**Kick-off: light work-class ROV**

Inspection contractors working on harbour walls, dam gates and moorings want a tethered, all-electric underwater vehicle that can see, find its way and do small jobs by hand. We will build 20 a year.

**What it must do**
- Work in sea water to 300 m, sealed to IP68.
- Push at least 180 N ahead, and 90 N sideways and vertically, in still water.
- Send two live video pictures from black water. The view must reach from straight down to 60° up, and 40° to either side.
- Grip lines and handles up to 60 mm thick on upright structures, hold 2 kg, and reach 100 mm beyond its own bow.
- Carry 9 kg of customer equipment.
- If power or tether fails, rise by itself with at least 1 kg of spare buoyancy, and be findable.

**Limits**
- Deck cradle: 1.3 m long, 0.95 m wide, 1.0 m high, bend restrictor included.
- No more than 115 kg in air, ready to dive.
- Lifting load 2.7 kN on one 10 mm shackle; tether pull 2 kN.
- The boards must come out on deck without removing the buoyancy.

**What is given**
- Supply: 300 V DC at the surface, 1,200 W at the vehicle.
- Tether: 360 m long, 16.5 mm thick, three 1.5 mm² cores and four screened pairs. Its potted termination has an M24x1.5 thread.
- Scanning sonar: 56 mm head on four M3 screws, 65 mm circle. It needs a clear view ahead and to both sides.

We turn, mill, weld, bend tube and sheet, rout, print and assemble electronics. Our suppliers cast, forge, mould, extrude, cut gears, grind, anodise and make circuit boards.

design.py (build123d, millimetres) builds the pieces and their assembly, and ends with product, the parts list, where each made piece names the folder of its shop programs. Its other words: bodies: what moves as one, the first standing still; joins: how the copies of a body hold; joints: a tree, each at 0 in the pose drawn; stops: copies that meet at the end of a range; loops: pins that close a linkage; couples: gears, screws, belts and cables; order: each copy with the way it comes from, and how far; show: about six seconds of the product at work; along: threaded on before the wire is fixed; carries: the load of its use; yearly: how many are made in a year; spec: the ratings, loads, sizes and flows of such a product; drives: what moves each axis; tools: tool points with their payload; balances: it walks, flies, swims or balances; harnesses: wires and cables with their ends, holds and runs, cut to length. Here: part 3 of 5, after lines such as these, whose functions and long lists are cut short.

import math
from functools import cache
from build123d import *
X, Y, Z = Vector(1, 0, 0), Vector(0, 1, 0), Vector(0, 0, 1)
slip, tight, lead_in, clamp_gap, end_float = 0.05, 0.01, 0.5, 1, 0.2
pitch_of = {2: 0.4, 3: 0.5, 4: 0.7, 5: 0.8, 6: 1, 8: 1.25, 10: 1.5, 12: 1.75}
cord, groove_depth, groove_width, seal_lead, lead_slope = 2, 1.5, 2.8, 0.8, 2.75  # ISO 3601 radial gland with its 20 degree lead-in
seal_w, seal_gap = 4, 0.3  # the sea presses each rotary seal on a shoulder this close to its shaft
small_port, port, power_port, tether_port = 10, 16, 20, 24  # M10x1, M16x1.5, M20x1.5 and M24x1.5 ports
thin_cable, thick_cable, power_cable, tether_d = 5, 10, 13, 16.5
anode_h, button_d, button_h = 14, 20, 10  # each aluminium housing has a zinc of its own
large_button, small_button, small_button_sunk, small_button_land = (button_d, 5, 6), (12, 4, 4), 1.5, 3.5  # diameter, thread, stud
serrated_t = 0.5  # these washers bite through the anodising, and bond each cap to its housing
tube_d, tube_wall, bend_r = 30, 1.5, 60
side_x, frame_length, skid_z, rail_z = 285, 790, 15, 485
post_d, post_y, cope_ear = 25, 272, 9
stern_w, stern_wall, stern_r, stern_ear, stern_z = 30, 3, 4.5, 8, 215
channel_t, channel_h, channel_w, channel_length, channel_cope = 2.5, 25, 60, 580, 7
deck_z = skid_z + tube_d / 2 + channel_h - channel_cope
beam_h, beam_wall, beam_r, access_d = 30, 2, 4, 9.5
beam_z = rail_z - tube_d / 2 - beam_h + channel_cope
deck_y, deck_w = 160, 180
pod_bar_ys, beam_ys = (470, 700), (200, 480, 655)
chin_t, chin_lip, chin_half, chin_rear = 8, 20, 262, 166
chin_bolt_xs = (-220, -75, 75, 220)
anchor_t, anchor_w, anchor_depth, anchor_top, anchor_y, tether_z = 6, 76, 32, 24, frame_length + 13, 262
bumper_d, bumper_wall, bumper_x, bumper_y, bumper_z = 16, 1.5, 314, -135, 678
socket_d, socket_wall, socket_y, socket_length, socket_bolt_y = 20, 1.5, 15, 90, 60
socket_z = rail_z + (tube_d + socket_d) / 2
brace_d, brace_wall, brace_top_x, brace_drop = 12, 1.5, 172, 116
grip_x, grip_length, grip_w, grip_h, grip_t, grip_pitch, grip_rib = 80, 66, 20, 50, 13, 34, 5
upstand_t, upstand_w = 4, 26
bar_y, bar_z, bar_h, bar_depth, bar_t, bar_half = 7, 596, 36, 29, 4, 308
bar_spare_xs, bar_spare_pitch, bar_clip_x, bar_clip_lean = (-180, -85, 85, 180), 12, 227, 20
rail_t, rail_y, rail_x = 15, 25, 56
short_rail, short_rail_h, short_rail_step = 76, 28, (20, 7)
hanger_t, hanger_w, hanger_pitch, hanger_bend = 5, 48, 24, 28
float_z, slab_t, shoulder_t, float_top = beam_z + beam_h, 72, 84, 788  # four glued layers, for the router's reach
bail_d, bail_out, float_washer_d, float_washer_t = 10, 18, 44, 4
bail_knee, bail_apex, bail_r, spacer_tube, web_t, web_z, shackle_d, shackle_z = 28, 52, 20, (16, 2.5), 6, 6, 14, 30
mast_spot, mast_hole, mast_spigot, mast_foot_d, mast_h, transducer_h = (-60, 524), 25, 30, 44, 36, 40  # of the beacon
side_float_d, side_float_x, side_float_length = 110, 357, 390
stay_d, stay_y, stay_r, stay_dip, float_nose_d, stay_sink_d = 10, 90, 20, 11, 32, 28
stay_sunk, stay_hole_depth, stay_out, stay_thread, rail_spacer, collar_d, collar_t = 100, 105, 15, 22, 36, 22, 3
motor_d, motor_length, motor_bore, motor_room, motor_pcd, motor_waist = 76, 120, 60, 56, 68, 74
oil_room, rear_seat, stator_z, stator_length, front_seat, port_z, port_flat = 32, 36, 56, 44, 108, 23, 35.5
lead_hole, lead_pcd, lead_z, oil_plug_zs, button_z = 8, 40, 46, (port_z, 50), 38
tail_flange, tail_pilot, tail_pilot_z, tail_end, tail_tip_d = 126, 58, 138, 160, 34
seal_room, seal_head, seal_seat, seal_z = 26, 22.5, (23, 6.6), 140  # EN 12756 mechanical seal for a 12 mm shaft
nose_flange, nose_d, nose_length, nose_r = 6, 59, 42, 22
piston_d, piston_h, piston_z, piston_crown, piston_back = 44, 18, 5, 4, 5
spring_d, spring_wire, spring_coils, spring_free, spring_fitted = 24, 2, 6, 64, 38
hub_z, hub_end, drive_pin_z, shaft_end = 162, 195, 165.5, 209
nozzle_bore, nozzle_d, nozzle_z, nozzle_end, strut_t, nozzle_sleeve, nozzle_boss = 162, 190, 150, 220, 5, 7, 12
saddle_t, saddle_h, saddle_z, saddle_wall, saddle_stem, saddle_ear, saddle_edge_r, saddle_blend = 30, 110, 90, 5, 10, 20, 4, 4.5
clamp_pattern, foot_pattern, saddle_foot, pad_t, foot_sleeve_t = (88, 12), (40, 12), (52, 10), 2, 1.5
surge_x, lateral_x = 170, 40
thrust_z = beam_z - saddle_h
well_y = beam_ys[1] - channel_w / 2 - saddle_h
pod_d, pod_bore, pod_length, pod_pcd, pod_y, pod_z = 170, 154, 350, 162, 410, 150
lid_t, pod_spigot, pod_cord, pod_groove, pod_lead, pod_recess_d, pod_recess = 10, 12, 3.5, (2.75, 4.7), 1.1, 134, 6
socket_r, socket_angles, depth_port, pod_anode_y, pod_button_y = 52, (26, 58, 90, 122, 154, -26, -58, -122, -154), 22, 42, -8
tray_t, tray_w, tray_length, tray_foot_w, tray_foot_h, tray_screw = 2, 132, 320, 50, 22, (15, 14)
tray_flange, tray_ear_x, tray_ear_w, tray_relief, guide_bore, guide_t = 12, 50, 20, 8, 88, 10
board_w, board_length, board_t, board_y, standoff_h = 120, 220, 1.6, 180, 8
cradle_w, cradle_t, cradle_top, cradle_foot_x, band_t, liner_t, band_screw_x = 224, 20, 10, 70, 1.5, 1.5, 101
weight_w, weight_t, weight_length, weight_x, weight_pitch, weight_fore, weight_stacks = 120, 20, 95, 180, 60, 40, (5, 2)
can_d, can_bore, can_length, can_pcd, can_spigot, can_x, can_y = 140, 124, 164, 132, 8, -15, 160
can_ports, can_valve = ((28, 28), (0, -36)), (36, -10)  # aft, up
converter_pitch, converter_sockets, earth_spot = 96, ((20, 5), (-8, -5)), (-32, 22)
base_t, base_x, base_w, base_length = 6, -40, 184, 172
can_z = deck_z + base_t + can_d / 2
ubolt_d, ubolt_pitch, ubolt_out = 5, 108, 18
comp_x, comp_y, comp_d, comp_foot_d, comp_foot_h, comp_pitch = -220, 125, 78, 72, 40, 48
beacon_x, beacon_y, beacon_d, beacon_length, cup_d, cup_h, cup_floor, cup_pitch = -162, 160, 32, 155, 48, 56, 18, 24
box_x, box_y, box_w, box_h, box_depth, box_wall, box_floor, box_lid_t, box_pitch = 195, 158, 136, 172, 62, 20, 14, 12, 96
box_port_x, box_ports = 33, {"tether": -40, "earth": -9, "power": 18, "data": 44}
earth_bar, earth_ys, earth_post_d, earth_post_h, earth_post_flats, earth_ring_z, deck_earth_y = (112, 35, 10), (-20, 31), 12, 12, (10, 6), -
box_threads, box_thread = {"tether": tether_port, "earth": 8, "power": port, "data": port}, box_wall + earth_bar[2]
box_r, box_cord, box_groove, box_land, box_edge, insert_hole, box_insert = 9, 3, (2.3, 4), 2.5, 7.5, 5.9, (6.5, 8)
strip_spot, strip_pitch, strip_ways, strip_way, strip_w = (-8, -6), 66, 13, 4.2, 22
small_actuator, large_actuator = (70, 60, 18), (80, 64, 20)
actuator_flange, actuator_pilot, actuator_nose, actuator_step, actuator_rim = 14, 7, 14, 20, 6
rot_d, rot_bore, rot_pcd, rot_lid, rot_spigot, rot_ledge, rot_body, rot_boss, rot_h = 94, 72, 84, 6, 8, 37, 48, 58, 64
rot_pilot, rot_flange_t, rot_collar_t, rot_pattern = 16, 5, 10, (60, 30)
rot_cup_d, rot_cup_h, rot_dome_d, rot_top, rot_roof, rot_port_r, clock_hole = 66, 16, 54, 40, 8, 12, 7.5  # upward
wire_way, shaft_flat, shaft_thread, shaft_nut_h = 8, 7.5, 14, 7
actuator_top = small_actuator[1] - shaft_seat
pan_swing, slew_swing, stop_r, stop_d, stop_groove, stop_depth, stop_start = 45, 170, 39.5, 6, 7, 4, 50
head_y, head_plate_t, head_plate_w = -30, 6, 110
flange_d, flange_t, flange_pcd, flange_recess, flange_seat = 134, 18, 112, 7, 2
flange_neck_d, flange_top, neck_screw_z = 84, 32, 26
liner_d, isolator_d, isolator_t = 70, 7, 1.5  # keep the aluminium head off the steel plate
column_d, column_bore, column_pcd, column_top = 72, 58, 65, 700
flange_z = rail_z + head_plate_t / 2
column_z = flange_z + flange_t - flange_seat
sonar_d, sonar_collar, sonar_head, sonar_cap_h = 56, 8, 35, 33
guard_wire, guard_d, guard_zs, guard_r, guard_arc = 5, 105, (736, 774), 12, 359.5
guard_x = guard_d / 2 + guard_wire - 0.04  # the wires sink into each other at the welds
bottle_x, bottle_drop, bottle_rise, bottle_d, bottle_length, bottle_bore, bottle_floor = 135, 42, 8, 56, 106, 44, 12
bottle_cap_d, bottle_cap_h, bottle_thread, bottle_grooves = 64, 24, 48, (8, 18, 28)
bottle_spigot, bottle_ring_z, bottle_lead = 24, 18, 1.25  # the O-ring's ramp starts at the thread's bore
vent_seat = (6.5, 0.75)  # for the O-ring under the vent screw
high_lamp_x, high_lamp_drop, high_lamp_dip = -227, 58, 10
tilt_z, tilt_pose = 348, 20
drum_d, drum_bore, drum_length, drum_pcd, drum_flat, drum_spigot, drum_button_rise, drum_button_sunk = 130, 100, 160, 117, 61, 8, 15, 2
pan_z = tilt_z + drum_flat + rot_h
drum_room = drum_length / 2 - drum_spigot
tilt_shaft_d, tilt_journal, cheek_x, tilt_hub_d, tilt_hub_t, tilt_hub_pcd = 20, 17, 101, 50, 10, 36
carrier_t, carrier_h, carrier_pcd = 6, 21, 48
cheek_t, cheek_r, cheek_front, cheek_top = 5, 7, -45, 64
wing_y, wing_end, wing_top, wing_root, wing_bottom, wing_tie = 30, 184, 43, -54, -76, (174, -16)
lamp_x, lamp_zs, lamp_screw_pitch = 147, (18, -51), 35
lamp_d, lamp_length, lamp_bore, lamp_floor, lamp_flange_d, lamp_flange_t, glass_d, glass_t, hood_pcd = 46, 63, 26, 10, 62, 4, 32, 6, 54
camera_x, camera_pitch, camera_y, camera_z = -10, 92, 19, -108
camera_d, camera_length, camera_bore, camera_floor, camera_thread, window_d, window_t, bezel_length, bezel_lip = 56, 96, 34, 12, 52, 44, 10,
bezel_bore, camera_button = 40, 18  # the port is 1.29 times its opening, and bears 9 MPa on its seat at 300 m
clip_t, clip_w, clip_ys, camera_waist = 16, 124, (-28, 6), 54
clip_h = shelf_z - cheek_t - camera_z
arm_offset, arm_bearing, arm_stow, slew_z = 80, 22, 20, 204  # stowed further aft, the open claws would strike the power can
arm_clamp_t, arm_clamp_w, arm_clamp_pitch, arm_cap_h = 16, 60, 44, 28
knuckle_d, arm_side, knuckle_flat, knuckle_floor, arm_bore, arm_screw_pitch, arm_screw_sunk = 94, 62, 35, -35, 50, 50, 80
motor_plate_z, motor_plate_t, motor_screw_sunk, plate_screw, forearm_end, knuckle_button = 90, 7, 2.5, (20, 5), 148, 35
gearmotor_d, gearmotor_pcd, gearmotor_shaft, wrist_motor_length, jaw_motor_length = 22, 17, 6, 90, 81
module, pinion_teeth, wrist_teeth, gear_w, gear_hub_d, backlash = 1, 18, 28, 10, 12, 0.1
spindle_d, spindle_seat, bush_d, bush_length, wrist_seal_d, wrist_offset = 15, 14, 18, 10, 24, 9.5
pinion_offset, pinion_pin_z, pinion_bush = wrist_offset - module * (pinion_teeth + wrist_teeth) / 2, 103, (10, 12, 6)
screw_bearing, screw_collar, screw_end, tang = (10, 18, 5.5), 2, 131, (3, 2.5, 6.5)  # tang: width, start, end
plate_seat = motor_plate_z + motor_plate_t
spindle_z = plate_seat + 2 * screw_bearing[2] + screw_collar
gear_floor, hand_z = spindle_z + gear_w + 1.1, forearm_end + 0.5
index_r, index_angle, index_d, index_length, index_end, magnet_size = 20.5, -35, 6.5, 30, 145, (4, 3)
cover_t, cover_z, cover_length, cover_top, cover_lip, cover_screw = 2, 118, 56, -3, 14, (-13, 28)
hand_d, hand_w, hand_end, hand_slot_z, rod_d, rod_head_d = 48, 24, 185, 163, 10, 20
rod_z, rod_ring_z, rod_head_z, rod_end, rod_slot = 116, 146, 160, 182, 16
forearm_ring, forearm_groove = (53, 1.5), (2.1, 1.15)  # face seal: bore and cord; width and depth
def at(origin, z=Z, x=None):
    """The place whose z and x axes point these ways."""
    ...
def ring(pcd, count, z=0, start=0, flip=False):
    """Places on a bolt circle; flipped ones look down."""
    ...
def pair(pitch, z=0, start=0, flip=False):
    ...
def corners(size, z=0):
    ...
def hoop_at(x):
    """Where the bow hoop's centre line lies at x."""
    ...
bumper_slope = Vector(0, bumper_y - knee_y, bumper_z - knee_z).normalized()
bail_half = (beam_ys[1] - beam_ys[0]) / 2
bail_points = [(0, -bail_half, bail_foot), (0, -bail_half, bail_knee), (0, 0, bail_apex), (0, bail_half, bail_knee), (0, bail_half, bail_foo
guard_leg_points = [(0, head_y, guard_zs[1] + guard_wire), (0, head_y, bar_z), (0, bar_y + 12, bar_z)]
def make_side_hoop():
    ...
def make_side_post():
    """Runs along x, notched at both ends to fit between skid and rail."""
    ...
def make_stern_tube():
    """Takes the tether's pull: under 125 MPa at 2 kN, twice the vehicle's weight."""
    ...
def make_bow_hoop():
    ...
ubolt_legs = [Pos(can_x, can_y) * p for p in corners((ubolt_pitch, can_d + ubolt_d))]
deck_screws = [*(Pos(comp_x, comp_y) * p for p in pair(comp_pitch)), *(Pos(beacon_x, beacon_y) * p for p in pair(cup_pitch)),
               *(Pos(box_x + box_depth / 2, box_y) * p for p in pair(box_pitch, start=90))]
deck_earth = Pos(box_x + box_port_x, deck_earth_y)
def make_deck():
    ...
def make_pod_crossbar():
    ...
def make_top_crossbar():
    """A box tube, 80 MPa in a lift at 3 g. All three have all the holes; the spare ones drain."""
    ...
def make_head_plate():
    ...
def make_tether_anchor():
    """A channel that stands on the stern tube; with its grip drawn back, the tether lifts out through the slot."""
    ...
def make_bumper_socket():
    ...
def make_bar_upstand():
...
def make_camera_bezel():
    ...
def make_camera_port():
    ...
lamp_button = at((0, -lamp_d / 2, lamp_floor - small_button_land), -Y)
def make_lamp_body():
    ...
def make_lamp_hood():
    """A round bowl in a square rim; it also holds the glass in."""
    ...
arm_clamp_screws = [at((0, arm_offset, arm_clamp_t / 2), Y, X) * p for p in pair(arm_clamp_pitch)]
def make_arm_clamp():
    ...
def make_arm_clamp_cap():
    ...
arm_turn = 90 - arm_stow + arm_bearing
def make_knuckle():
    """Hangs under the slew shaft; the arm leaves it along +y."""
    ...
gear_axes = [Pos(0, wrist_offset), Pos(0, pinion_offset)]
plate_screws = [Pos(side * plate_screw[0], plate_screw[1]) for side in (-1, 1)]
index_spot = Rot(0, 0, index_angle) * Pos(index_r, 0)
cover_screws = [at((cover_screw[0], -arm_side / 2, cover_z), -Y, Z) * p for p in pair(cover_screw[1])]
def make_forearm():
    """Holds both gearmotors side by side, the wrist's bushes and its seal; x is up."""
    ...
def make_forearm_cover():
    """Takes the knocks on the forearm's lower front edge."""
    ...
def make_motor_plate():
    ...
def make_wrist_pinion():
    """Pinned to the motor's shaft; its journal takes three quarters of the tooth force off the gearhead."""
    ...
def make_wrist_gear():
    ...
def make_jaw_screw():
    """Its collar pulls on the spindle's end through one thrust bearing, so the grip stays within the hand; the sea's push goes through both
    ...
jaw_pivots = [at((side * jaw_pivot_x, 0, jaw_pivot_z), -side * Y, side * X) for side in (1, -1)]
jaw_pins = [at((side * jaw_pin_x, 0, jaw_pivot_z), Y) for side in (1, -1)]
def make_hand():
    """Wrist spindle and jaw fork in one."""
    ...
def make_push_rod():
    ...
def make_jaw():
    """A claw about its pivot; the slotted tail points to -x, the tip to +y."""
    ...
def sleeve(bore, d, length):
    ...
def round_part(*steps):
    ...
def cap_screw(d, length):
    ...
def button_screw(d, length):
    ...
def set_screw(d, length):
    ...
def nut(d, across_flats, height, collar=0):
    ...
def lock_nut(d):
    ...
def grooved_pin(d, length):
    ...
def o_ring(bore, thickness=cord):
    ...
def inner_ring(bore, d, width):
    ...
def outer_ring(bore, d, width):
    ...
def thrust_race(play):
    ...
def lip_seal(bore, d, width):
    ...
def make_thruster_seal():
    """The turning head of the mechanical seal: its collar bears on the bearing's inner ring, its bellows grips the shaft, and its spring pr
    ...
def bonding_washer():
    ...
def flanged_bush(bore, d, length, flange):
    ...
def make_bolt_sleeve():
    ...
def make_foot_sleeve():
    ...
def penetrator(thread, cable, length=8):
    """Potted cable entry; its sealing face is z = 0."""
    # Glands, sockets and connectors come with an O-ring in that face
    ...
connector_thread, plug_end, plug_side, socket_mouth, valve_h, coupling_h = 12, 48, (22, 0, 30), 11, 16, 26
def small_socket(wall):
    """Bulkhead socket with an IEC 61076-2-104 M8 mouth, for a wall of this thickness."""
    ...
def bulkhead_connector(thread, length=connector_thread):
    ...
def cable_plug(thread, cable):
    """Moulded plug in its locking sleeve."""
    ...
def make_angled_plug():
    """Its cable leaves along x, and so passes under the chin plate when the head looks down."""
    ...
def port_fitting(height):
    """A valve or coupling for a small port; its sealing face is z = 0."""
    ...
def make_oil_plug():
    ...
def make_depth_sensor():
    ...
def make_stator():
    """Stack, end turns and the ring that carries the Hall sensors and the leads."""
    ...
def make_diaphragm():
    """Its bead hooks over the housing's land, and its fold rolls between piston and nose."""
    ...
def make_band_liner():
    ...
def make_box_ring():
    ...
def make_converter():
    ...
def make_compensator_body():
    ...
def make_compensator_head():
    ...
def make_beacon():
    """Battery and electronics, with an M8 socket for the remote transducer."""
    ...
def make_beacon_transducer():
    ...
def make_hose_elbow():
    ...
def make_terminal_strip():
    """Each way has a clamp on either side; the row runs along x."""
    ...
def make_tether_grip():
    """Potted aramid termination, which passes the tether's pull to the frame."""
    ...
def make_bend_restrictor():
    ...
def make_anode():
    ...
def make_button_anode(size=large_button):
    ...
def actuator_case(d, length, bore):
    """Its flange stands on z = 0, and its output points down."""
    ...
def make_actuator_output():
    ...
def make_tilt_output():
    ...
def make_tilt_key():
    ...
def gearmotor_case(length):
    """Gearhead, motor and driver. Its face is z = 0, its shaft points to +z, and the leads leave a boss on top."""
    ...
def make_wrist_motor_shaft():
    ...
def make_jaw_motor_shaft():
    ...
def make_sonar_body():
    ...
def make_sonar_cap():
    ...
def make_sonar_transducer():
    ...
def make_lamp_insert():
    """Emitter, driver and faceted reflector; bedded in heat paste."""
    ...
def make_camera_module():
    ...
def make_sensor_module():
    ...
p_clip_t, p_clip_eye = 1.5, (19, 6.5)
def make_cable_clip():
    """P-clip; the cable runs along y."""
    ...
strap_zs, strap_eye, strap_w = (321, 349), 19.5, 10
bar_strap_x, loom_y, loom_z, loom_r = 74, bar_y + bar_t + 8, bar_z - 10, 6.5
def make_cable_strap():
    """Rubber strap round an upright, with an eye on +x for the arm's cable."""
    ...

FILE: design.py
def make_bar_strap():
    """Rubber strap round the equipment bar, the short rail and the loom behind them."""
    low, high = bar_z - bar_h / 2, bar_z + bar_h / 2
    taut = [(bar_y, low), (loom_y + loom_r, low), (bar_y + bar_depth, high - bar_t), (bar_y + bar_depth, high), (rail_y + rail_t / 2, high + short_rail_h),
            (rail_y - rail_t / 2, high + short_rail_h), (bar_y, high - bar_t)]
    with BuildPart() as part:
        with BuildSketch(Plane.YZ):
            Polygon(*taut, align=None)
            offset(amount=1.5)
            Polygon(*taut, align=None, mode=Mode.SUBTRACT)
        extrude(amount=strap_w / 2, both=True)
    return part.part


# Places

SIDES, OVER = (-1, 1), Rot(180, 0, 0)  # starboard comes first


def up(z):
    return Pos(0, 0, z)


def fit(piece, frames, spots=(Location(),)):
    """A copy of the piece at each spot of each frame."""
    return [frame * spot * piece for frame in frames for spot in spots]


beams = [Pos(0, y, beam_z + beam_h / 2) for y in beam_ys]
under_deck = deck_z - channel_t
braces = [at((s * brace_top_x, bumper_y, bumper_z), (s * X).cross(bumper_slope), s * X * (bumper_x - brace_top_x) - bumper_slope * brace_drop) for s in SIDES]
socket_bolts = [at((s * side_x, socket_bolt_y, socket_z), s * X, Y) for s in SIDES]
bumper_clamp = at((grip_x, bumper_y, bumper_z), -Y, X)
bar = Pos(0, bar_y, bar_z)
bar_bolts = [bar * at((x, 0, 0), -Y, X) for x in (-side_x, side_x)]
hanger_bolts = [bar * at((x, 0, 0), -Y, X) for x in hanger_bolt_xs]
bar_clip = bar * at((bar_clip_x, bar_t, 0), Y, -Z) * Rot(0, 0, bar_clip_lean)
chin_bolts = [Pos(x, hoop_at(x), rail_z) for x in chin_bolt_xs]
chin_z = rail_z - tube_d / 2 - chin_t
anodes = [Pos(weight_x, pod_bar_ys[0], deck_z) * p for p in pair(weight_pitch)]
weight_seats = [Pos(s * weight_x, pod_bar_ys[1], deck_z) for s in SIDES]
anchor = at((0, anchor_y, tether_z), -Y, X)
stays = [at((s * side_x, y, rail_z), s * aft * Z, s * X) * Rot(-s * aft * stay_dip, 0, 0) for s in SIDES for y, aft in ((stay_y, 1), (frame_length - stay_y, -1))]
mast = Pos(*mast_spot, float_top)

thruster_names = ("starboard", "port", "lateral", "vertical")
saddles = [*(at((s * surge_x, beam_ys[2], thrust_z), Y, -X) for s in SIDES), at((lateral_x, beam_ys[1], thrust_z), -X, -Y), Pos(0, well_y, float_z - saddle_t / 2)]
thrusters = [saddle * Rot(0, 0, clock) * up(-saddle_z) for saddle, clock in zip(saddles, (-90, -90, 0, 180))]
saddle_feet = [saddle * at((0, saddle_h, 0), Y, X) for saddle in saddles]

pod = at((0, pod_y, pod_z), Y, X)
pod_caps = [at((0, pod_y, pod_z), -Y, X), pod * up(pod_length)]
pod_sockets = [pod_caps[0] * up(lid_t) * Pos(p.position) for p in pod_ports]
power_socket = pod_caps[0] * up(lid_t) * pod_power_port
pod_anode = pod_caps[1] * Pos(0, pod_anode_y, lid_t)
depth_sensor = pod_caps[0] * Pos(0, depth_port, lid_t)
tray = Pos(0, pod_y + pod_spigot - pod_recess, pod_z)
tray_sides = {"control": tray * up(-tray_t / 2), "drive": tray * Rot(0, 180, 0) * up(-tray_t / 2)}
tray_guide = tray * at((0, tray_length, 0), Y, X)
standoffs = [side * hole for board, side in tray_sides.items() for hole in board_holes(board)]
cradles = [at((0, y, pod_z), -Y, X) for y in pod_bar_ys]
band_screws = [Pos(0, y, pod_z + band_foot + band_t) * p for y in pod_bar_ys for p in pair(2 * band_screw_x)]

can_caps = [at((can_x + s * can_length / 2, can_y, can_z), s * X, Y) for s in SIDES]
can_entries = [can_caps[1] * Pos(*p, lid_t) for p in can_ports]
box = at((box_x, box_y, deck_z + box_h / 2), X, Y)
strip = box * Pos(*strip_spot, box_floor)
box_earth = box * at((box_w / 2 - box_wall, 0, box_port_x), X, Y)
earth_seats = [can_caps[1] * Pos(*earth_spot, -can_spigot) * OVER, *(box_earth * seat for seat in earth_bar_seats), box * box_mouths["earth"] * up(earth_post_h), deck_earth * up(deck_z)]
compensator = Pos(comp_x, comp_y, deck_z + comp_foot_h)
beacon_cup = Pos(beacon_x, beacon_y, deck_z)

head = Pos(0, head_y)
sonar = head * up(column_top)
bottles = [bar * Pos(s * bottle_x, 0) * hanger_seat(bottle_drop, -bottle_rise) for s in SIDES]
arm_clamp = Pos(side_x, 0, slew_z) * Rot(0, 0, -arm_bearing) * Pos(0, -arm_offset)
rotators = [head * up(pan_z), arm_clamp * Rot(0, 0, arm_turn)]
drum = head * up(tilt_z)
drum_caps = [drum * at((s * drum_length / 2, 0, 0), s * X, Z) for s in SIDES]
carrier = drum * at((-drum_room, 0, 0), X, Z)
yoke = drum * Rot(tilt_pose, 0, 0)
tilt_shaft = yoke * at((0, 0, 0), X, Z)
tilt_hubs = [yoke * at((s * (cheek_x - tilt_hub_t), 0, 0), s * X, Z) for s in SIDES]
lamps = [*(yoke * at((s * lamp_x, wing_y, z), -Y, X) for s in SIDES for z in lamp_zs), bar * Pos(high_lamp_x, 0) * hanger_seat(high_lamp_drop, high_lamp_dip)]
lamp_plugs = [lamp * OVER * Rot(0, 0, turn) for lamp, turn in zip(lamps, (180, 180, 0, 0, 0))]
cameras = [yoke * at((camera_x + s * camera_pitch / 2, camera_y, camera_z), -Y, X) for s in SIDES]
camera_clips = [yoke * Pos(camera_x, y, camera_z) for y in clip_ys]

arm = rotators[1] * at((0, 0, -rot_h - arm_side / 2), Y, Z)
forearm_screws = [arm * p for p in corners((arm_screw_pitch, arm_screw_pitch), forearm_end - arm_screw_sunk)]
wrist, pinion = (arm * axis for axis in gear_axes)
wrist_motor, jaw_motor = pinion * up(motor_plate_z), wrist * up(motor_plate_z)
screw_bearings = [wrist * up(plate_seat), wrist * up(spindle_z) * OVER]
index_sensor = wrist * index_spot * up(index_end - index_length)


def across(z, length):
    """The place for a cross pin of this length, centred on the z axis."""
    return at((-length / 2, 0, z), X)


if __name__ == "__main__":
    assembly = Compound(children=[
        *fit(make_side_hoop(), [Pos(s * side_x, 0) for s in SIDES], [Location(), Pos(0, frame_length) * Rot(0, 0, 180)]),  # Side hoop
        *fit(make_side_post(), [at((s * side_x, post_y, (skid_z + rail_z) / 2), Y, Z) for s in SIDES]),  # Side post
        Pos(0, frame_length, stern_z) * make_stern_tube(),  # Stern tube-1
        up(rail_z) * make_bow_hoop(),  # Bow hoop-1
        Pos(0, deck_y, deck_z) * make_deck(),  # Deck-1
        *fit(make_pod_crossbar(), [Pos(0, y, deck_z) for y in pod_bar_ys]),  # Pod crossbar
        *fit(make_top_crossbar(), beams),  # Top crossbar
        head * up(flange_z - head_plate_t) * make_head_plate(),  # Head plate-1
        anchor * make_tether_anchor(),  # Tether anchor-1
        *fit(make_bumper_socket(), [at((s * side_x, socket_y, socket_z), Y, X) for s in SIDES]),  # Bumper socket
        *fit(make_bar_upstand(), [at((s * side_x, socket_y, socket_z), -Y, X) for s in SIDES]),  # Bar upstand
        Location() * make_bumper(),  # Bumper-1
        *fit(make_brace(), braces),  # Brace
        *fit(cap_screw(5, 30), socket_bolts, [up(socket_d / 2)]),  # Bumper bolt
        *fit(lock_nut(5), socket_bolts, [OVER * up(socket_d / 2)]),  # Bumper nut
        *fit(make_bumper_clamp(), [bumper_clamp, bumper_clamp * OVER]),  # Bumper clamp
        *fit(cap_screw(5, 35), [bumper_clamp], pair(grip_pitch, grip_t, 90)),  # Clamp bolt
        *fit(lock_nut(5), [bumper_clamp], pair(grip_pitch, -grip_t, 90, flip=True)),  # Clamp nut
        up(chin_z) * make_chin_plate(),  # Chin plate-1
        *fit(button_screw(5, 45), chin_bolts, [OVER * up(rail_z - chin_z)]),  # Chin bolt
        *fit(lock_nut(5), chin_bolts, [up(tube_d / 2)]),  # Chin nut
        *fit(make_trim_weight(), [seat * Pos(0, -weight_fore, k * weight_t) for seat, count in zip(weight_seats, weight_stacks) for k in range(count)]),  # Trim weight
        *fit(cap_screw(6, 120), weight_seats[:1], pair(weight_pitch, weight_stacks[0] * weight_t)),  # Long weight bolt
        *fit(cap_screw(6, 55), weight_seats[1:], pair(weight_pitch, weight_stacks[1] * weight_t)),  # Short weight bolt
        *fit(lock_nut(6), weight_seats, pair(weight_pitch, -channel_t, flip=True)),  # Weight nut
        *fit(make_anode(), [*anodes, pod_anode]),  # Anode
        *fit(cap_screw(6, 25), anodes, [up(anode_h)]),  # Anode bolt
        *fit(lock_nut(6), anodes, [OVER * up(channel_t)]),  # Anode nut
        anchor * OVER * make_tether_grip(),  # Tether grip-1
        anchor * OVER * make_bend_restrictor(),  # Bend restrictor-1
        anchor * up(anchor_t) * nut(tether_port, 32, 10),  # Tether nut-1

        up(float_z) * make_float_base(),  # Float base-1
        up(float_z + slab_t) * make_float_slab(),  # Float slab-1
        Location() * make_float_shoulder(),  # Float shoulder-1
        Location() * make_float_crown(),  # Float crown-1
        Pos(0, beam_ys[0] + bail_half, float_top) * make_lifting_bail(),  # Lifting bail-1
        at((-web_t / 2, beam_ys[0] + bail_half, float_top), X, Y) * make_bail_web(),  # Bail web-1
        *fit(make_bail_spacer(), float_holes, [up(beam_z)]),  # Bail spacer
        *fit(make_float_washer(), float_holes, [up(float_top)]),  # Float washer
        *fit(sleeve(10.5, 20, 2), float_holes, [up(beam_z) * OVER]),  # Bail washer
        *fit(lock_nut(10), float_holes, [up(beam_z - 2) * OVER]),  # Bail nut
        mast * make_beacon_mast(),  # Beacon mast-1
        mast * up(mast_h) * make_beacon_transducer(),  # Beacon transducer-1
        *fit(make_side_float(), [at((s * side_float_x, frame_length / 2, side_float_z), Y, -X) for s in SIDES]),  # Side float
        *fit(make_float_stay(), stays),  # Float stay
        *fit(make_stay_collar(), stays, [at((rail_spacer / 2, 0, 0), X)]),  # Stay collar
        *fit(make_rail_spacer(), stays, [across(0, rail_spacer)]),  # Rail spacer
        *fit(lock_nut(stay_d), stays, [at((-rail_spacer / 2, 0, 0), -X)]),  # Stay nut

        *fit(make_thruster_housing(), thrusters),  # Thruster housing
        *fit(make_stator(), thrusters),  # Stator
        *fit(sleeve(14, 32.4, stator_length), thrusters, [up(stator_z)]),  # Rotor
        *fit(make_thruster_shaft(), thrusters),  # Thruster shaft
        *fit(inner_ring(10, 26, 8), thrusters, [up(rear_seat)]),  # Motor bearing inner
        *fit(outer_ring(10, 26, 8), thrusters, [up(rear_seat)]),  # Motor bearing outer
        *fit(inner_ring(12, 28, 8), thrusters, [up(front_seat), up(front_seat + 8)]),  # Thrust bearing inner
        *fit(outer_ring(12, 28, 8), thrusters, [up(front_seat), up(front_seat + 8)]),  # Thrust bearing outer
        *fit(make_thruster_tail(), thrusters),  # Thruster tail
        *fit(o_ring(57), thrusters, [up(front_seat + 4 + groove_width / 2)]),  # Tail O-ring
        *fit(make_thruster_seal(), thrusters),  # Thruster seal
        *fit(sleeve(13, seal_seat[0] + slip, seal_seat[1]), thrusters, [up(seal_z)]),  # Seal seat
        *fit(make_diaphragm(), thrusters),  # Diaphragm
        *fit(make_oil_piston(), thrusters, [up(piston_z)]),  # Oil piston
        *fit(make_oil_spring(), thrusters, [up(piston_z - piston_crown - spring_fitted)]),  # Oil spring
        *fit(make_oil_plug(), thrusters, [at((-port_flat, 0, z), -X, Z) for z in oil_plug_zs]),  # Oil plug
        *fit(make_button_anode(), thrusters, [at((0, port_flat, button_z), Y)]),  # Thruster anode
        *fit(make_thruster_nose(), thrusters, [OVER]),  # Thruster nose
        *fit(cap_screw(4, 14), thrusters, ring(motor_pcd, 4, -nose_flange, 45, flip=True)),  # Nose screw
        *fit(make_nozzle(), thrusters),  # Nozzle
        *fit(sleeve(4.3, nozzle_sleeve, tail_pilot_z - tail_flange), thrusters, ring(motor_pcd, 4, tail_flange, 45)),  # Nozzle sleeve
        *fit(sleeve(4.3, 9, 0.8), thrusters, ring(motor_pcd, 4, tail_pilot_z, 45)),  # Tail washer
        *fit(cap_screw(4, 30), thrusters, ring(motor_pcd, 4, tail_pilot_z + 0.8, 45)),  # Tail screw
        *fit(grooved_pin(3, 24), thrusters, [across(drive_pin_z, 24)]),  # Drive pin
        thrusters[0] * make_left_propeller(),  # Left propeller-1
        *fit(make_right_propeller(), thrusters[1:]),  # Right propeller
        *fit(sleeve(8.4, 16, 1.6), thrusters, [up(hub_end)]),  # Propeller washer
        *fit(lock_nut(8), thrusters, [up(hub_end + 1.6)]),  # Propeller nut
        *fit(penetrator(port, thick_cable), thrusters, [at((port_flat, 0, port_z), X, Z)]),  # Thruster penetrator
        *fit(make_thruster_saddle(), saddles),  # Thruster saddle
        *fit(make_saddle_cap(), saddles),  # Saddle cap
        *fit(cap_screw(5, 30), [saddle * at((0, -saddle_ear, 0), -Y, X) for saddle in saddles], corners(clamp_pattern)),  # Saddle screw
        *fit(make_saddle_pad(), saddle_feet, [up(-pad_t)]),  # Saddle pad
        *fit(make_foot_sleeve(), saddle_feet, corners(foot_pattern, beam_wall)),  # Foot sleeve
        *fit(cap_screw(4, 16), saddle_feet, corners(foot_pattern, beam_wall + foot_sleeve_t)),  # Foot screw

        pod * make_pod_tube(),  # Pod tube-1
        pod_caps[0] * make_pod_front_cap(),  # Pod front cap-1
        pod_caps[1] * make_pod_rear_cap(),  # Pod rear cap-1
        *fit(o_ring(148, pod_cord), pod_caps, [up(-pod_spigot / 2)]),  # Pod O-ring
        *fit(bonding_washer(), pod_caps, ring(pod_pcd, 6, lid_t, 30)),  # Pod lock washer
        *fit(cap_screw(4, 18), pod_caps, ring(pod_pcd, 6, lid_t + serrated_t, 30)),  # Pod screw
        *fit(bulkhead_connector(port), pod_sockets),  # Pod connector
        *fit(cable_plug(port, thick_cable), pod_sockets),  # Pod plug
        *fit(bulkhead_connector(power_port), [power_socket, can_entries[1]]),  # Power connector
        *fit(cable_plug(power_port, power_cable), [power_socket, can_entries[1]]),  # Power plug
        pod_caps[0] * Pos(0, pod_button_y, lid_t) * make_button_anode(),  # Pod anode-1
        pod_caps[1] * up(lid_t) * port_fitting(valve_h),  # Pod valve-1
        pod_anode * up(anode_h) * cap_screw(6, 22),  # Anode screw-1
        depth_sensor * make_depth_sensor(),  # Depth sensor-1
        tray * make_board_tray(),  # Board tray-1
        *fit(cap_screw(4, 10), [tray * at((0, tray_t, -tray_screw[1]), Y, X)], pair(2 * tray_screw[0])),  # Tray screw
        tray_guide * make_tray_guide(),  # Tray guide-1
        *fit(cap_screw(4, 20), [tray_guide * Pos(0, tray_screw[1])], pair(2 * tray_ear_x, guide_t)),  # Guide bolt
        *fit(lock_nut(4), [tray_guide * Pos(0, tray_screw[1])], pair(2 * tray_ear_x, -tray_t, flip=True)),  # Guide nut
        *fit(sleeve(3, 4.2, standoff_h), standoffs),  # Standoff
        tray_sides["control"] * Pos(0, board_y, standoff_h) * make_control_board(),  # Control board-1

        tray_sides["drive"] * Pos(0, board_y, standoff_h) * make_drive_board(),  # Drive board-1
        *fit(cap_screw(3, 6), standoffs, [up(standoff_h + board_t)]),  # Board screw
        *fit(make_pod_cradle(), cradles),  # Pod cradle
        *fit(cap_screw(6, 20), [Pos(0, y, under_deck) * OVER for y in pod_bar_ys], pair(2 * cradle_foot_x)),  # Cradle screw
        *fit(make_band_liner(), cradles),  # Band liner
        *fit(make_pod_band(), cradles),  # Pod band
        *fit(make_cable_clip(), [*band_screws[:2], bar_clip]),  # Cable clip
        *fit(cap_screw(5, 16), [p * up(p_clip_t) for p in band_screws[:2]] + band_screws[2:]),  # Band screw

        can_caps[0] * OVER * make_can_tube(),  # Can tube-1
        can_caps[0] * make_can_base_cap(),  # Can base cap-1
        can_caps[1] * make_can_port_cap(),  # Can port cap-1
        *fit(o_ring(121), can_caps, [up(-can_spigot / 2)]),  # Can O-ring
        *fit(bonding_washer(), can_caps, ring(can_pcd, 6, lid_t, 30)),  # Can lock washer
        *fit(cap_screw(4, 18), can_caps, ring(can_pcd, 6, lid_t + serrated_t, 30)),  # Can screw
        can_entries[0] * bulkhead_connector(port),  # Can connector-1
        can_entries[0] * cable_plug(port, thick_cable),  # Can plug-1
        can_caps[1] * Pos(*can_valve, lid_t) * port_fitting(valve_h),  # Can valve-1
        can_caps[0] * up(lid_t) * make_button_anode(),  # Can anode-1
        can_caps[0] * OVER * up(can_spigot) * make_converter(),  # Converter-1
        *fit(cap_screw(4, 12), can_caps[:1], pair(converter_pitch, -can_spigot - 4, flip=True)),  # Converter screw
        Pos(base_x, can_y, deck_z) * make_can_plate(),  # Can plate-1
        *fit(make_u_bolt(), [at((can_x + s * ubolt_pitch / 2, can_y, can_z), X, Y) for s in SIDES]),  # U bolt
        *fit(lock_nut(5), ubolt_legs, [up(under_deck) * OVER]),  # U bolt nut
        box * make_junction_box(),  # Junction box-1
        *fit(sleeve(4, *box_insert), [box * up(box_depth - box_insert[1])], box_lid_holes),  # Box insert
        box * up(box_depth - box_groove[0] / 2) * make_box_ring(),  # Box O-ring-1
        box * up(box_depth) * make_box_lid(),  # Box lid-1
        *fit(sleeve(4.3, 9, 0.8), [box * up(box_depth + box_lid_t)], box_lid_holes),  # Lid washer
        *fit(cap_screw(4, 20), [box * up(box_depth + box_lid_t + 0.8)], box_lid_holes),  # Lid screw
        strip * make_terminal_strip(),  # Terminal strip-1
        *fit(cap_screw(4, 12), [strip], pair(strip_pitch, 4)),  # Strip screw
        box_earth * make_earth_bar(),  # Earth bar-1
        box * box_mouths["earth"] * make_earth_post(),  # Earth post-1
        box * box_mouths["earth"] * up(earth_ring_z) * o_ring(9),  # Post O-ring-1
        *fit(sleeve(4.3, 8, serrated_t), earth_seats),  # Earth lock washer
        *fit(cap_screw(4, 8), earth_seats[:-1], [up(serrated_t)]),  # Earth screw
        earth_seats[-1] * up(serrated_t) * cap_screw(4, 12),  # Earth bolt-1
        deck_earth * up(under_deck) * OVER * lock_nut(4),  # Earth nut-1
        box * box_mouths["tether"] * bulkhead_connector(tether_port, box_thread),  # Tether connector-1
        box * box_mouths["tether"] * cable_plug(tether_port, tether_d),  # Tether plug-1
        *fit(penetrator(port, thick_cable, box_thread), [box], [box_mouths["power"], box_mouths["data"]]),  # Box penetrator
        box * box_mouths["hose"] * make_hose_elbow(),  # Hose elbow-1
        box * box_mouths["relief"] * port_fitting(valve_h),  # Oil valve-1
        box * box_mouths["fill"] * port_fitting(coupling_h),  # Fill coupling-1
        box * box_mouths["bleed"] * make_oil_plug(),  # Bleed plug-1
        compensator * up(-comp_foot_h) * make_compensator_foot(),  # Compensator foot-1
        compensator * make_compensator_body(),  # Compensator body-1
        compensator * make_compensator_head(),  # Compensator head-1
        beacon_cup * make_beacon_cup(),  # Beacon cup-1
        beacon_cup * up(cup_floor) * make_beacon(),  # Beacon-1
        beacon_cup * at((0, beacon_d / 2 + 10, cup_h - 16), Y) * set_screw(4, 10),  # Beacon screw-1
        *fit(cap_screw(5, 14), deck_screws, [up(under_deck) * OVER]),  # Deck screw

        bar * make_equipment_bar(),  # Equipment bar-1
        *fit(button_screw(5, 16), bar_bolts),  # Bar bolt
        *fit(lock_nut(5), bar_bolts, [OVER * up(bar_t + upstand_t)]),  # Bar nut
        bar_clip * OVER * up(bar_t) * button_screw(5, 16),  # Clip bolt-1
        bar_clip * up(p_clip_t) * lock_nut(5),  # Clip nut-1
        at((-rail_x, rail_y, bar_z + bar_h / 2), Y, -X) * make_long_rail(),  # Long rail-1
        at((rail_x, rail_y, bar_z + bar_h / 2), -Y, X) * make_short_rail(),  # Short rail-1
        *fit(cap_screw(4, 12), [Pos(x, rail_y, bar_z + bar_h / 2 - bar_t) * OVER for x in rail_screw_xs]),  # Rail screw
        *fit(make_pod_hanger(), [bar * Pos(s * bottle_x, 0) for s in SIDES]),  # Pod hanger
        bar * Pos(high_lamp_x, 0) * make_lamp_hanger(),  # Lamp hanger-1
        *fit(button_screw(5, 16), hanger_bolts, [up(hanger_t)]),  # Hanger bolt
        *fit(lock_nut(5), hanger_bolts, [OVER * up(bar_t)]),  # Hanger nut
        *fit(cap_screw(4, 12), bottles + lamps[4:], pair(lamp_screw_pitch, -hanger_t, flip=True)),  # Hanger screw
        *fit(make_instrument_pod(), bottles),  # Instrument pod
        *fit(make_instrument_cap(), bottles, [up(bottle_length)]),  # Instrument cap
        *fit(o_ring(41), bottles, [up(bottle_length - bottle_ring_z - groove_width / 2)]),  # Instrument O-ring
        *fit(o_ring(4, 1), bottles, [up(bottle_length + bottle_cap_h - vent_seat[1] / 2)]),  # Vent O-ring
        *fit(button_screw(4, 8), bottles, [up(bottle_length + bottle_cap_h)]),  # Vent screw
        *fit(small_socket(bottle_floor), bottles, [OVER]),  # Instrument socket
        *fit(make_button_anode(small_button), bottles, [bottle_button * up(-small_button_sunk)]),  # Instrument anode
        bottles[0] * up(bottle_floor) * make_sensor_module(),  # Compass-1
        bottles[1] * up(bottle_floor) * make_sensor_module(),  # Gyro-1
        head * up(flange_z) * make_column_flange(),  # Column flange-1
        *fit(cap_screw(5, 25), [head], ring(flange_pcd, 4, flange_z + flange_t, 45)),  # Flange screw
        head * up(column_z) * make_column(),  # Column-1
        *fit(cap_screw(3, 16), [head], ring(column_pcd, 4, flange_z + flange_recess, 45, flip=True)),  # Column screw
        head * at((0, -flange_neck_d / 2, flange_z + neck_screw_z), -Y) * set_screw(4, 6),  # Neck screw-1
        sonar * make_sonar_body(),  # Sonar body-1
        sonar * up(sonar_head) * make_sonar_cap(),  # Sonar cap-1
        sonar * up(sonar_head) * make_sonar_transducer(),  # Sonar transducer-1
        *fit(cap_screw(3, 16), [sonar], ring(column_pcd, 4, sonar_collar, 45)),  # Sonar screw
        *fit(make_guard_ring(), [head * up(z) * Rot(0, 0, 90) for z in guard_zs]),  # Guard ring
        *fit(make_guard_leg(), [Pos(s * guard_x, 0) for s in SIDES]),  # Guard leg
        *fit(nut(guard_wire, 8, 4.7), [bar * at((0, 0, 0), -Y, X), bar * at((0, bar_t, 0), Y, X)], pair(2 * guard_x)),  # Guard nut

        head * up(pan_z) * make_pan_insulator(),  # Pan insulator-1
        *fit(make_bolt_sleeve(), [head * up(flange_z)], ring(rot_pcd, 4)),  # Bolt sleeve
        *fit(make_rotator_body(), rotators),  # Rotator body
        *fit(make_rotator_lid(), rotators),  # Rotator lid
        *fit(o_ring(69), rotators, [up(-rot_lid - rot_spigot / 2)]),  # Rotator O-ring
        *fit(small_socket(rot_roof), rotators, [rotator_ports["socket"]]),  # Rotator socket
        *fit(port_fitting(valve_h), rotators, [rotator_ports["valve"]]),  # Rotator valve
        *fit(make_button_anode(small_button), rotators, [rotator_button * up(-small_button_sunk)]),  # Rotator anode
        *fit(bonding_washer(), rotators, pair(rot_pcd, 0, 45)),  # Rotator lock washer
        *fit(cap_screw(4, 14), rotators, pair(rot_pcd, serrated_t, 45)),  # Rotator lid screw
        *fit(cap_screw(5, 30), [head * up(flange_z + isolator_t), rotators[1] * up(arm_clamp_t)], ring(rot_pcd, 4)),  # Rotator screw
        *fit(actuator_case(*small_actuator), rotators, [up(-rot_ledge)]),  # Actuator case
        *fit(make_actuator_output(), rotators, [up(-rot_ledge)]),  # Actuator output
        *fit(cap_screw(3, 20), rotators, ring(small_actuator[0] - actuator_rim, 6, actuator_flange - rot_ledge)),  # Actuator screw
        *fit(lip_seal(25, 32, seal_w), rotators, [up(-rot_boss)]),  # Rotator seal
        *fit(make_rotator_shaft(), rotators),  # Rotator shaft
        *fit(nut(shaft_thread, 21, shaft_nut_h), rotators, [up(actuator_top)]),  # Shaft nut
        *fit(o_ring(13), rotators, [up(-rot_h - 1.5 - groove_width / 2)]),  # Pilot O-ring
        *fit(make_rotator_collar(), rotators, [up(rot_flange_t - rot_h)]),  # Rotator collar
        *fit(sleeve(0, stop_d, rot_collar_t + stop_depth), [rotators[k] * seat for k, seat in zip((0, 0, 1), stop_seats)], [up(rot_flange_t - rot_h)]),  # Stop pin
        *fit(cap_screw(4, 16), rotators, corners(rot_pattern, rot_flange_t + rot_collar_t / 2 - rot_h)),  # Collar screw

        drum_caps[0] * OVER * make_drum(),  # Drum-1
        drum_caps[0] * OVER * drum_button * up(-drum_button_sunk) * make_button_anode(),  # Drum anode-1
        *fit(make_drum_cap(), drum_caps),  # Drum cap
        *fit(o_ring(97), drum_caps, [up(-drum_spigot / 2)]),  # Drum O-ring
        *fit(bonding_washer(), drum_caps, ring(drum_pcd, 6, lid_t, 30)),  # Drum lock washer
        *fit(cap_screw(4, 18), drum_caps, ring(drum_pcd, 6, lid_t + serrated_t, 30)),  # Drum screw
        drum_caps[1] * up(-drum_spigot - end_float / 2) * inner_ring(17, 30, 7),  # Tilt bearing inner-1
        drum_caps[1] * up(-drum_spigot - end_float / 2) * outer_ring(17, 30, 7),  # Tilt bearing outer-1
        *fit(lip_seal(17, 25, seal_w), drum_caps, [up(lid_t - seal_w)]),  # Tilt seal
        carrier * make_tilt_carrier(),  # Tilt carrier-1
        *fit(cap_screw(4, 12), [carrier], ring(carrier_pcd, 6, carrier_t)),  # Carrier screw
        carrier * up(carrier_h) * actuator_case(*large_actuator),  # Tilt actuator case-1
        tilt_shaft * up(tilt_actuator_x) * make_tilt_output(),  # Tilt actuator output-1
        *fit(cap_screw(3, 20), [carrier], ring(large_actuator[0] - actuator_rim, 6, carrier_h + actuator_flange)),  # Tilt actuator screw
        tilt_shaft * make_tilt_shaft(),  # Tilt shaft-1
        tilt_shaft * key_seat * make_tilt_key(),  # Tilt key-1
        *fit(make_tilt_hub(), tilt_hubs),  # Tilt hub
        *fit(grooved_pin(4, 40), tilt_hubs, [across(tilt_hub_t / 2, 40)]),  # Hub pin
        yoke * make_camera_cheek(),  # Camera cheek-1
        yoke * make_lamp_cheek(),  # Lamp cheek-1
        *fit(cap_screw(6, 14), tilt_hubs, ring(tilt_hub_pcd, 4, tilt_hub_t + cheek_t, 45)),  # Cheek screw

        *fit(make_lamp_body(), lamps),  # Lamp body
        *fit(make_lamp_insert(), lamps, [up(lamp_floor)]),  # Lamp insert
        *fit(sleeve(0, glass_d - 0.1, glass_t), lamps, [up(lamp_length - glass_t)]),  # Lamp glass
        *fit(o_ring(31), lamps, [up(lamp_length - glass_t / 2)]),  # Lamp O-ring
        *fit(make_lamp_hood(), lamps, [up(lamp_length)]),  # Lamp hood
        *fit(round_part((0, -13), (2.9, -13, 1), (2.9, 0), (5.6, 0), (5.6, 2.2, 1), (0, 2.2)), lamps, ring(hood_pcd, 3, lamp_length - lamp_flange_t, 90, flip=True)),  # Hood screw
        *fit(bulkhead_connector(port), lamps, [OVER]),  # Lamp connector
        *fit(make_button_anode(small_button), lamps, [lamp_button * up(-small_button_sunk)]),  # Lamp anode
        *fit(make_angled_plug(), lamp_plugs),  # Lamp plug
        *fit(cap_screw(4, 12), lamps[:4], pair(lamp_screw_pitch, -cheek_t, flip=True)),  # Lamp screw
        *fit(make_camera_housing(), cameras),  # Camera housing
        *fit(make_camera_module(), cameras, [up(camera_floor)]),  # Camera module
        *fit(make_camera_port(), cameras, [up(camera_length - window_t)]),  # Camera port
        *fit(o_ring(43), cameras, [up(camera_length - window_t / 2)]),  # Camera O-ring
        *fit(make_camera_bezel(), cameras, [up(bezel_z)]),  # Camera bezel
        *fit(small_socket(camera_floor), cameras, [OVER]),  # Camera socket
        *fit(make_button_anode(), cameras, [at((0, -camera_button, 0), -Z)]),  # Camera anode
        *fit(make_camera_saddle(), camera_clips, [at((0, 0, 0), -Y, X), at((0, 0, 0), -Y, -X)]),  # Camera saddle
        *fit(cap_screw(5, 80), camera_clips, [up(clip_h + cheek_t)]),  # Camera bolt
        *fit(lock_nut(5), camera_clips, [OVER * up(clip_h)]),  # Camera nut

        arm_clamp * make_arm_clamp(),  # Arm clamp-1
        arm_clamp * make_arm_clamp_cap(),  # Arm clamp cap-1
        *fit(cap_screw(6, 40), [arm_clamp * p for p in arm_clamp_screws], [up(arm_cap_h)]),  # Arm clamp screw
        rotators[1] * up(-rot_h) * make_knuckle(),  # Knuckle-1
        rotators[1] * at((knuckle_button, 0, -rot_h - arm_side), -Z) * make_button_anode(),  # Knuckle anode-1
        arm * make_forearm(),  # Forearm-1
        arm * up(knuckle_flat + 0.6) * o_ring(*forearm_ring),  # Forearm O-ring-1
        *fit(bonding_washer(), forearm_screws),  # Forearm lock washer
        *fit(cap_screw(4, 40), forearm_screws, [up(serrated_t)]),  # Forearm screw
        arm * up(motor_plate_z) * make_motor_plate(),  # Motor plate-1
        *fit(cap_screw(4, 16), [arm * p for p in plate_screws], [up(motor_plate_z) * OVER]),  # Plate screw
        arm * make_forearm_cover(),  # Forearm cover-1
        *fit(button_screw(4, 8), [arm * p for p in cover_screws], [up(cover_t)]),  # Cover screw
        wrist_motor * gearmotor_case(wrist_motor_length),  # Wrist motor-1
        wrist_motor * make_wrist_motor_shaft(),  # Wrist motor shaft-1
        jaw_motor * gearmotor_case(jaw_motor_length),  # Jaw motor-1
        jaw_motor * make_jaw_motor_shaft(),  # Jaw motor shaft-1
        *fit(cap_screw(2, 8), [wrist_motor, jaw_motor], ring(gearmotor_pcd, 4, motor_plate_t - motor_screw_sunk, 45)),  # Motor screw
        wrist * make_jaw_screw(),  # Jaw screw-1
        *fit(thrust_race(0.2), screw_bearings),  # Screw bearing seat
        *fit(thrust_race(0), screw_bearings, [up(screw_bearing[2] / 2)]),  # Screw bearing race
        pinion * make_wrist_pinion(),  # Wrist pinion-1
        pinion * across(pinion_pin_z, gear_hub_d) * grooved_pin(2, gear_hub_d),  # Pinion pin-1
        pinion * up(gear_floor) * sleeve(pinion_bush[0], pinion_bush[1] + 0.03, pinion_bush[2]),  # Pinion bush-1
        wrist * up(spindle_z) * make_wrist_gear(),  # Wrist gear-1
        *fit(flanged_bush(spindle_d, bush_d, bush_length, 23), [wrist], [up(gear_floor), up(forearm_end - seal_w - 1) * OVER]),  # Wrist bush
        wrist * up(forearm_end - seal_w) * lip_seal(spindle_d, wrist_seal_d, seal_w),  # Wrist seal-1
        index_sensor * sleeve(0, index_d, index_length),  # Index sensor-1
        wrist * make_hand(),  # Hand-1
        wrist * index_spot * up(hand_z + 0.5) * sleeve(0, *magnet_size),  # Index magnet-1
        wrist * make_push_rod(),  # Push rod-1
        wrist * up(rod_ring_z) * o_ring(7),  # Rod O-ring-1
        *fit(grooved_pin(4, 14), [wrist * p for p in jaw_pins], [up(-7)]),  # Rod pin
        *fit(make_jaw(), [wrist], jaw_pivots),  # Jaw
        *fit(grooved_pin(5, hand_w), [wrist * p for p in jaw_pivots], [up(-hand_w / 2)]),  # Jaw pin
        *fit(make_cable_strap(), [at((side_x, 0, z), Z, -X) for z in strap_zs]),  # Cable strap
        Pos(bar_strap_x, 0) * make_bar_strap(),  # Bar strap-1
    ])


def copies(piece, count, lot=0):
    """Names of a piece's copies: the first count of them, or a later lot of that size."""
    return [f"{piece}-{lot * count + k + 1}" for k in range(count)]


def nth(pieces, number=1):
    """The copies with this number of several pieces."""
    return [f"{piece}-{number}" for piece in pieces.split(", ")]


def spot(place, x=0, y=0, z=0):
    return [round(v, 3) for v in (place * Pos(x, y, z)).position]


def way(place, direction=Z):
    return [round(v, 6) for v in (place * Pos(direction)).position - place.position]


def put(names, place, direction, travel, **more):
    return {"put": [names] if isinstance(names, str) else names, "from": way(place, direction), "travel": travel, **more}


def put_along(names, *moves):
    return {"put": [names] if isinstance(names, str) else names, "path": [list(move) for move in moves]}


def group(name, first, *steps):
    return {"group": name, "steps": [{"put": [first]}, *steps]}


def thread(d, pitch, start, end, male=False, place=Location()):
    return {"male": male, "d": d, "pitch": pitch, "from": spot(place, z=start), "to": spot(place, z=end)}


def made(names, material, finish, **more):
    return {name: {"folder": name.lower().replace(" ", "_"), "material": material, "finish": finish, **more} for name in names.split(", ")}


def bought(names, what, **more):
    return {name: {"bought": what, **more} for name in names.split(", ")}


def zinc_button(d, stud, length):
    return {"what": f"zinc button anode {d} x {button_h} on an M{stud} stud", "material": "zinc", "finish": "zinc", "threads": [thread(stud, pitch_of[stud], 0, -length, True)]}


def hinge(name, on, moves, place, direction=Z, limits=None):
    return {"name": name, "type": "hinge", "on": on, "moves": moves, "at": spot(place), "axis": way(place, direction), **({"range": limits} if limits else {})}


WORLD = Location()
STAINLESS, ALUMINIUM, SHEET, ACETAL = "stainless steel 316", "aluminium 6061-T6", "aluminium 5052-H32", "acetal (POM)"
GREY, BLACK, SLATE, YELLOW, RED = "#b3b0a6 blasted stainless steel", "#1b1c1f anodised aluminium", "#3c4652 anodised aluminium", "#f5cd12 plastic", "#b5302a plastic"

# Screws in tapped metal, set screws and plain nuts get medium threadlocker; ISO 10511 nuts lock themselves.
fasteners = {
    "ISO4762 M2x8": "Motor screw", "ISO4762 M3x6": "Board screw", "ISO4762 M3x16": "Column screw, Sonar screw", "ISO4762 M3x20": "Actuator screw, Tilt actuator screw",
    "ISO4762 M4x8": "Earth screw", "ISO4762 M4x10": "Tray screw", "ISO4762 M4x12": "Strip screw, Hanger screw, Converter screw, Rail screw, Carrier screw, Lamp screw, Earth bolt",
    "ISO4762 M4x14": "Nose screw, Rotator lid screw", "ISO4762 M4x16": "Collar screw, Plate screw, Foot screw", "ISO4762 M4x18": "Pod screw, Can screw, Drum screw", "ISO4762 M4x20": "Lid screw, Guide bolt",
    "ISO4762 M4x30": "Tail screw", "ISO4762 M4x40": "Forearm screw", "ISO4762 M5x14": "Deck screw", "ISO4762 M5x16": "Band screw", "ISO4762 M5x25": "Flange screw",
    "ISO4762 M5x30": "Bumper bolt, Rotator screw, Saddle screw", "ISO4762 M5x35": "Clamp bolt", "ISO4762 M5x80": "Camera bolt", "ISO4762 M6x14": "Cheek screw",
    "ISO4762 M6x20": "Cradle screw", "ISO4762 M6x22": "Anode screw", "ISO4762 M6x25": "Anode bolt", "ISO4762 M6x40": "Arm clamp screw", "ISO4762 M6x55": "Short weight bolt",
    "ISO4762 M6x120": "Long weight bolt", "ISO7380 M4x8": "Vent screw, Cover screw", "ISO7380 M5x16": "Bar bolt, Hanger bolt, Clip bolt", "ISO7380 M5x45": "Chin bolt",
    "ISO4026 M4x6": "Neck screw", "ISO4026 M4x10": "Beacon screw", "TAPPING 2.9x13": "Hood screw", "ISO2338 6x14": "Stop pin", "STANDOFF M3x8": "Standoff",
    "ISO4032 M5": "Guard nut", "ISO4035 M14x1": "Shaft nut", "ISO10511 M4": "Guide nut, Earth nut", "ISO7040 M5": "Bumper nut, Clamp nut, Chin nut, U bolt nut, Bar nut, Hanger nut, Camera nut, Clip nut",
    "ISO7040 M6": "Anode nut, Weight nut", "ISO7040 M8": "Propeller nut", "ISO7040 M10": "Bail nut, Stay nut", "ISO7089 M4": "Lid washer, Tail washer", "ISO7089 M8": "Propeller washer", "ISO7089 M10": "Bail washer",
}
grooved_pins = {"Pinion": (2, 12), "Drive": (3, 24), "Hub": (4, 40)}
o_rings = {"Tail": "57x2", "Pod": "148x3.5", "Can": "121x2", "Instrument": "41x2", "Rotator": "69x2", "Pilot": "13x2", "Drum": "97x2", "Lamp": "31x2",
           "Camera": "43x2", "Forearm": "53x1.5", "Rod": "7x2", "Vent": "4x1", "Post": "9x2"}
bearings = {"Motor": 6000, "Thrust": 6001, "Tilt": 6903}
MOTOR = "frameless brushless motor 60 x 44, 48 V 250 W, 1.2 N m at 4.2 A, with Hall sensors"
ACTUATOR = "hollow-shaft servo actuator 70 x 60, 24 V 15 W, size 14 strain wave 100:1, with cross-roller bearing, absolute encoder and CAN driver"
TILT_ACTUATOR = "hollow-shaft servo actuator 80 x 64, 24 V 30 W, size 17 strain wave 100:1, with cross-roller bearing, spring-set brake, absolute encoder and CAN driver"
WRIST_MOTOR = "brushless servo gearmotor 22 x 90, 24 V 12 W, planetary 444:1, 2.5 N m on a 6 mm shaft, with CAN driver"
JAW_MOTOR = "brushless servo gearmotor 22 x 81, 24 V 12 W, planetary 104:1, 1 N m on a 6 mm shaft, with CAN driver"
SONAR, COMPENSATOR = "scanning sonar head 675 kHz, 24 V 5 W, with stepper motor", "spring-loaded oil compensator 0.15 l"
TERMINATION = "potted tether termination M24x1.5 with bend restrictor, 2 kN"
rubber, steel = {"material": "rubber NBR", "finish": "black rubber"}, {"material": STAINLESS, "finish": "stainless steel"}
gearmotor = {"finish": "black plastic", "threads": [thread(2, 0.4, 0, -5, place=p) for p in ring(gearmotor_pcd, 4, 0, 45)]}
bulkhead = {d: {"grams": grams, "threads": [thread(d, 1.5, 0, -length, True)], "finish": "stainless steel"}
            for d, length, grams in ((port, connector_thread, 55), (power_port, connector_thread, 85), (tether_port, box_thread, 150))}
fitting = {"threads": [thread(small_port, 1, 0, -8, True)], **steel}

pieces = {
    **made("Side hoop, Side post, Stern tube, Bow hoop, Deck, Pod crossbar, Top crossbar, Head plate, Tether anchor, Bumper socket, Bar upstand, Bail spacer, Rail spacer, Bumper, Brace", STAINLESS, GREY),
    **made("Trim weight, Float washer, Thruster shaft, Pod band, Guard ring, Rotator shaft, Tilt shaft, Hand, Jaw, Bail web, Stay collar, Oil spring", STAINLESS, "stainless steel"),
    **made("Float stay", STAINLESS, "stainless steel", threads=[thread(stay_d, 1.5, 0, stay_thread, True, at(stay_points[0], X))]),
    **made("Earth bar", STAINLESS, "stainless steel", threads=[thread(d, pitch_of.get(d, 1.5), 0, -earth_bar[2], place=Pos(box_ports[name], 0)) for name, d in box_threads.items()]),
    **made("Earth post", STAINLESS, "stainless steel", threads=[thread(box_threads["earth"], 1.25, -box_thread, -box_wall - 2.5, True)]),
    **made("Lifting bail", STAINLESS, "stainless steel", threads=[thread(bail_d, 1.5, 0, 25, True, Pos(p)) for p in bail_points[::4]]),
    **made("U bolt", STAINLESS, "stainless steel", threads=[thread(ubolt_d, 0.8, 0, 20, True, at((s * ubolt_r, -ubolt_leg, 0), Y)) for s in SIDES]),
    **made("Guard leg", STAINLESS, "stainless steel", threads=[thread(guard_wire, 0.8, 0, 18, True, at(guard_leg_points[-1], -Y))]),
    **made("Jaw screw", STAINLESS, "stainless steel", threads=[thread(6, 1, spindle_z + 2.5, screw_end, True)]),
    **made("Camera housing", ALUMINIUM, "aluminium", threads=[thread(camera_thread, 1, bezel_z + 2.5, camera_length, True)]),
    **made("Camera bezel", ALUMINIUM, "aluminium", threads=[thread(camera_thread, 1, 0, bezel_length - bezel_lip - 3)]),
    **made("Instrument pod", ALUMINIUM, BLACK, threads=[thread(bottle_thread, 1.5, bottle_length - 10, bottle_length)]),
    **made("Instrument cap", ALUMINIUM, SLATE, threads=[thread(bottle_thread, 1.5, -11, -3, True)]),
    **made("Thruster housing, Thruster tail, Thruster saddle, Saddle cap, Pod tube, Pod front cap, Pod rear cap, Rotator body, Rotator lid, Drum, Lamp body, Arm clamp, Arm clamp cap, Knuckle", ALUMINIUM, BLACK),
    **made("Column, Column flange", ALUMINIUM, SLATE),
    **made("Forearm, Can tube, Can plate, Can base cap, Can port cap", ALUMINIUM, "#54687e anodised aluminium"),
    **made("Drum cap, Tilt carrier, Motor plate, Rotator collar, Tilt hub", ALUMINIUM, "aluminium"),
    **made("Pod hanger, Lamp hanger, Board tray, Camera cheek, Lamp cheek", SHEET, "aluminium"),
    **made("Equipment bar, Forearm cover", SHEET, BLACK),
    **made("Long rail, Short rail, Thruster nose, Pod cradle, Junction box, Beacon cup, Oil piston, Tray guide", ACETAL, "black plastic"),
    **made("Compensator foot", ACETAL, "white plastic"),
    **made("Camera saddle", ACETAL, "dark grey plastic"),
    **made("Pan insulator", ACETAL, "#4a2626 plastic"),
    **made("Saddle pad", "phenolic laminate", "#5a3a22 plastic"),
    **made("Beacon mast", "PVC", "dark grey plastic"),
    **made("Float base, Float slab, Float shoulder, Float crown", "foam", "#f5cd12 paint"),
    **made("Side float", "foam", "#e8603c paint"),
    **made("Chin plate", "HDPE", YELLOW),
    **made("Nozzle, Left propeller, Right propeller, Bumper clamp", "PA12", "black plastic"),
    **made("Lamp hood", "PA12", "#ecebdf plastic"),
    **made("Box lid, Camera port", "acrylic", "clear"),
    **made("Wrist pinion", "alloy steel 42CrMo4", "steel"),
    **made("Wrist gear, Push rod", "phosphor bronze", "bronze"),
    **made("Control board, Drive board", "FR4", "green"),
    **{name: entry for size, names in fasteners.items() for name, entry in bought(names, size, **steel).items()},
    **{f"{name} pin": {"bought": f"grooved pin {d} x {length}", "grams": round(0.0063 * d * d * length, 1), **steel} for name, (d, length) in grooved_pins.items()},
    **{f"{name} O-ring": {"bought": f"ORING {size}", **rubber} for name, size in o_rings.items()},
    **{f"{name} bearing {part}": {"bought": f"BEARING {size}"} for name, size in bearings.items() for part in ("inner", "outer")},
    **bought("Thruster seal", "mechanical shaft seal head for 12 mm, carbon face, NBR bellows, 316 spring, 12 bar, 10 m/s", grams=14, **rubber),
    **bought("Seal seat", "mechanical seal seat EN 12756 23 x 6.6, silicon carbide in an NBR cup", grams=5, **rubber),
    **bought("Rotator seal", "high-pressure rotary shaft seal 25x32x4, 50 bar", grams=3, **rubber),
    **bought("Tilt seal", "high-pressure rotary shaft seal 17x25x4, 50 bar", grams=3, **rubber),
    **bought("Wrist seal", "high-pressure rotary shaft seal 15x24x4, 50 bar", grams=3, **rubber),
    **bought("Box O-ring", "O-ring 146 x 3", grams=4, **rubber),
    **bought("Band liner", "self-adhesive rubber strip 20 x 1.5", grams=10, **rubber),
    **bought("Bar strap", "rubber cinch strap 10 x 200", grams=4, **rubber),
    **bought("Bolt sleeve", "insulating shoulder washer for M5", material="glass-epoxy laminate G10", finish="#b4bf8a plastic", grams=0.35),
    **bought("Foot sleeve", "insulating shoulder washer for M4", material="phenolic laminate", finish="#5a3a22 plastic", grams=0.15),
    **bought("Nozzle sleeve", "spacer sleeve 4.3 x 7 x 12", grams=2.3, **steel),
    **bought("Box insert", "self-tapping threaded insert M4 x 8", grams=1.2, threads=[thread(box_insert[0], -0.75, 0, box_insert[1], True), thread(4, 0.7, 0, box_insert[1])], **steel),
    **bought("Screw bearing seat, Screw bearing race", "thrust ball bearing F10-18M, 10x18x5.5", finish="steel", grams=2.5),
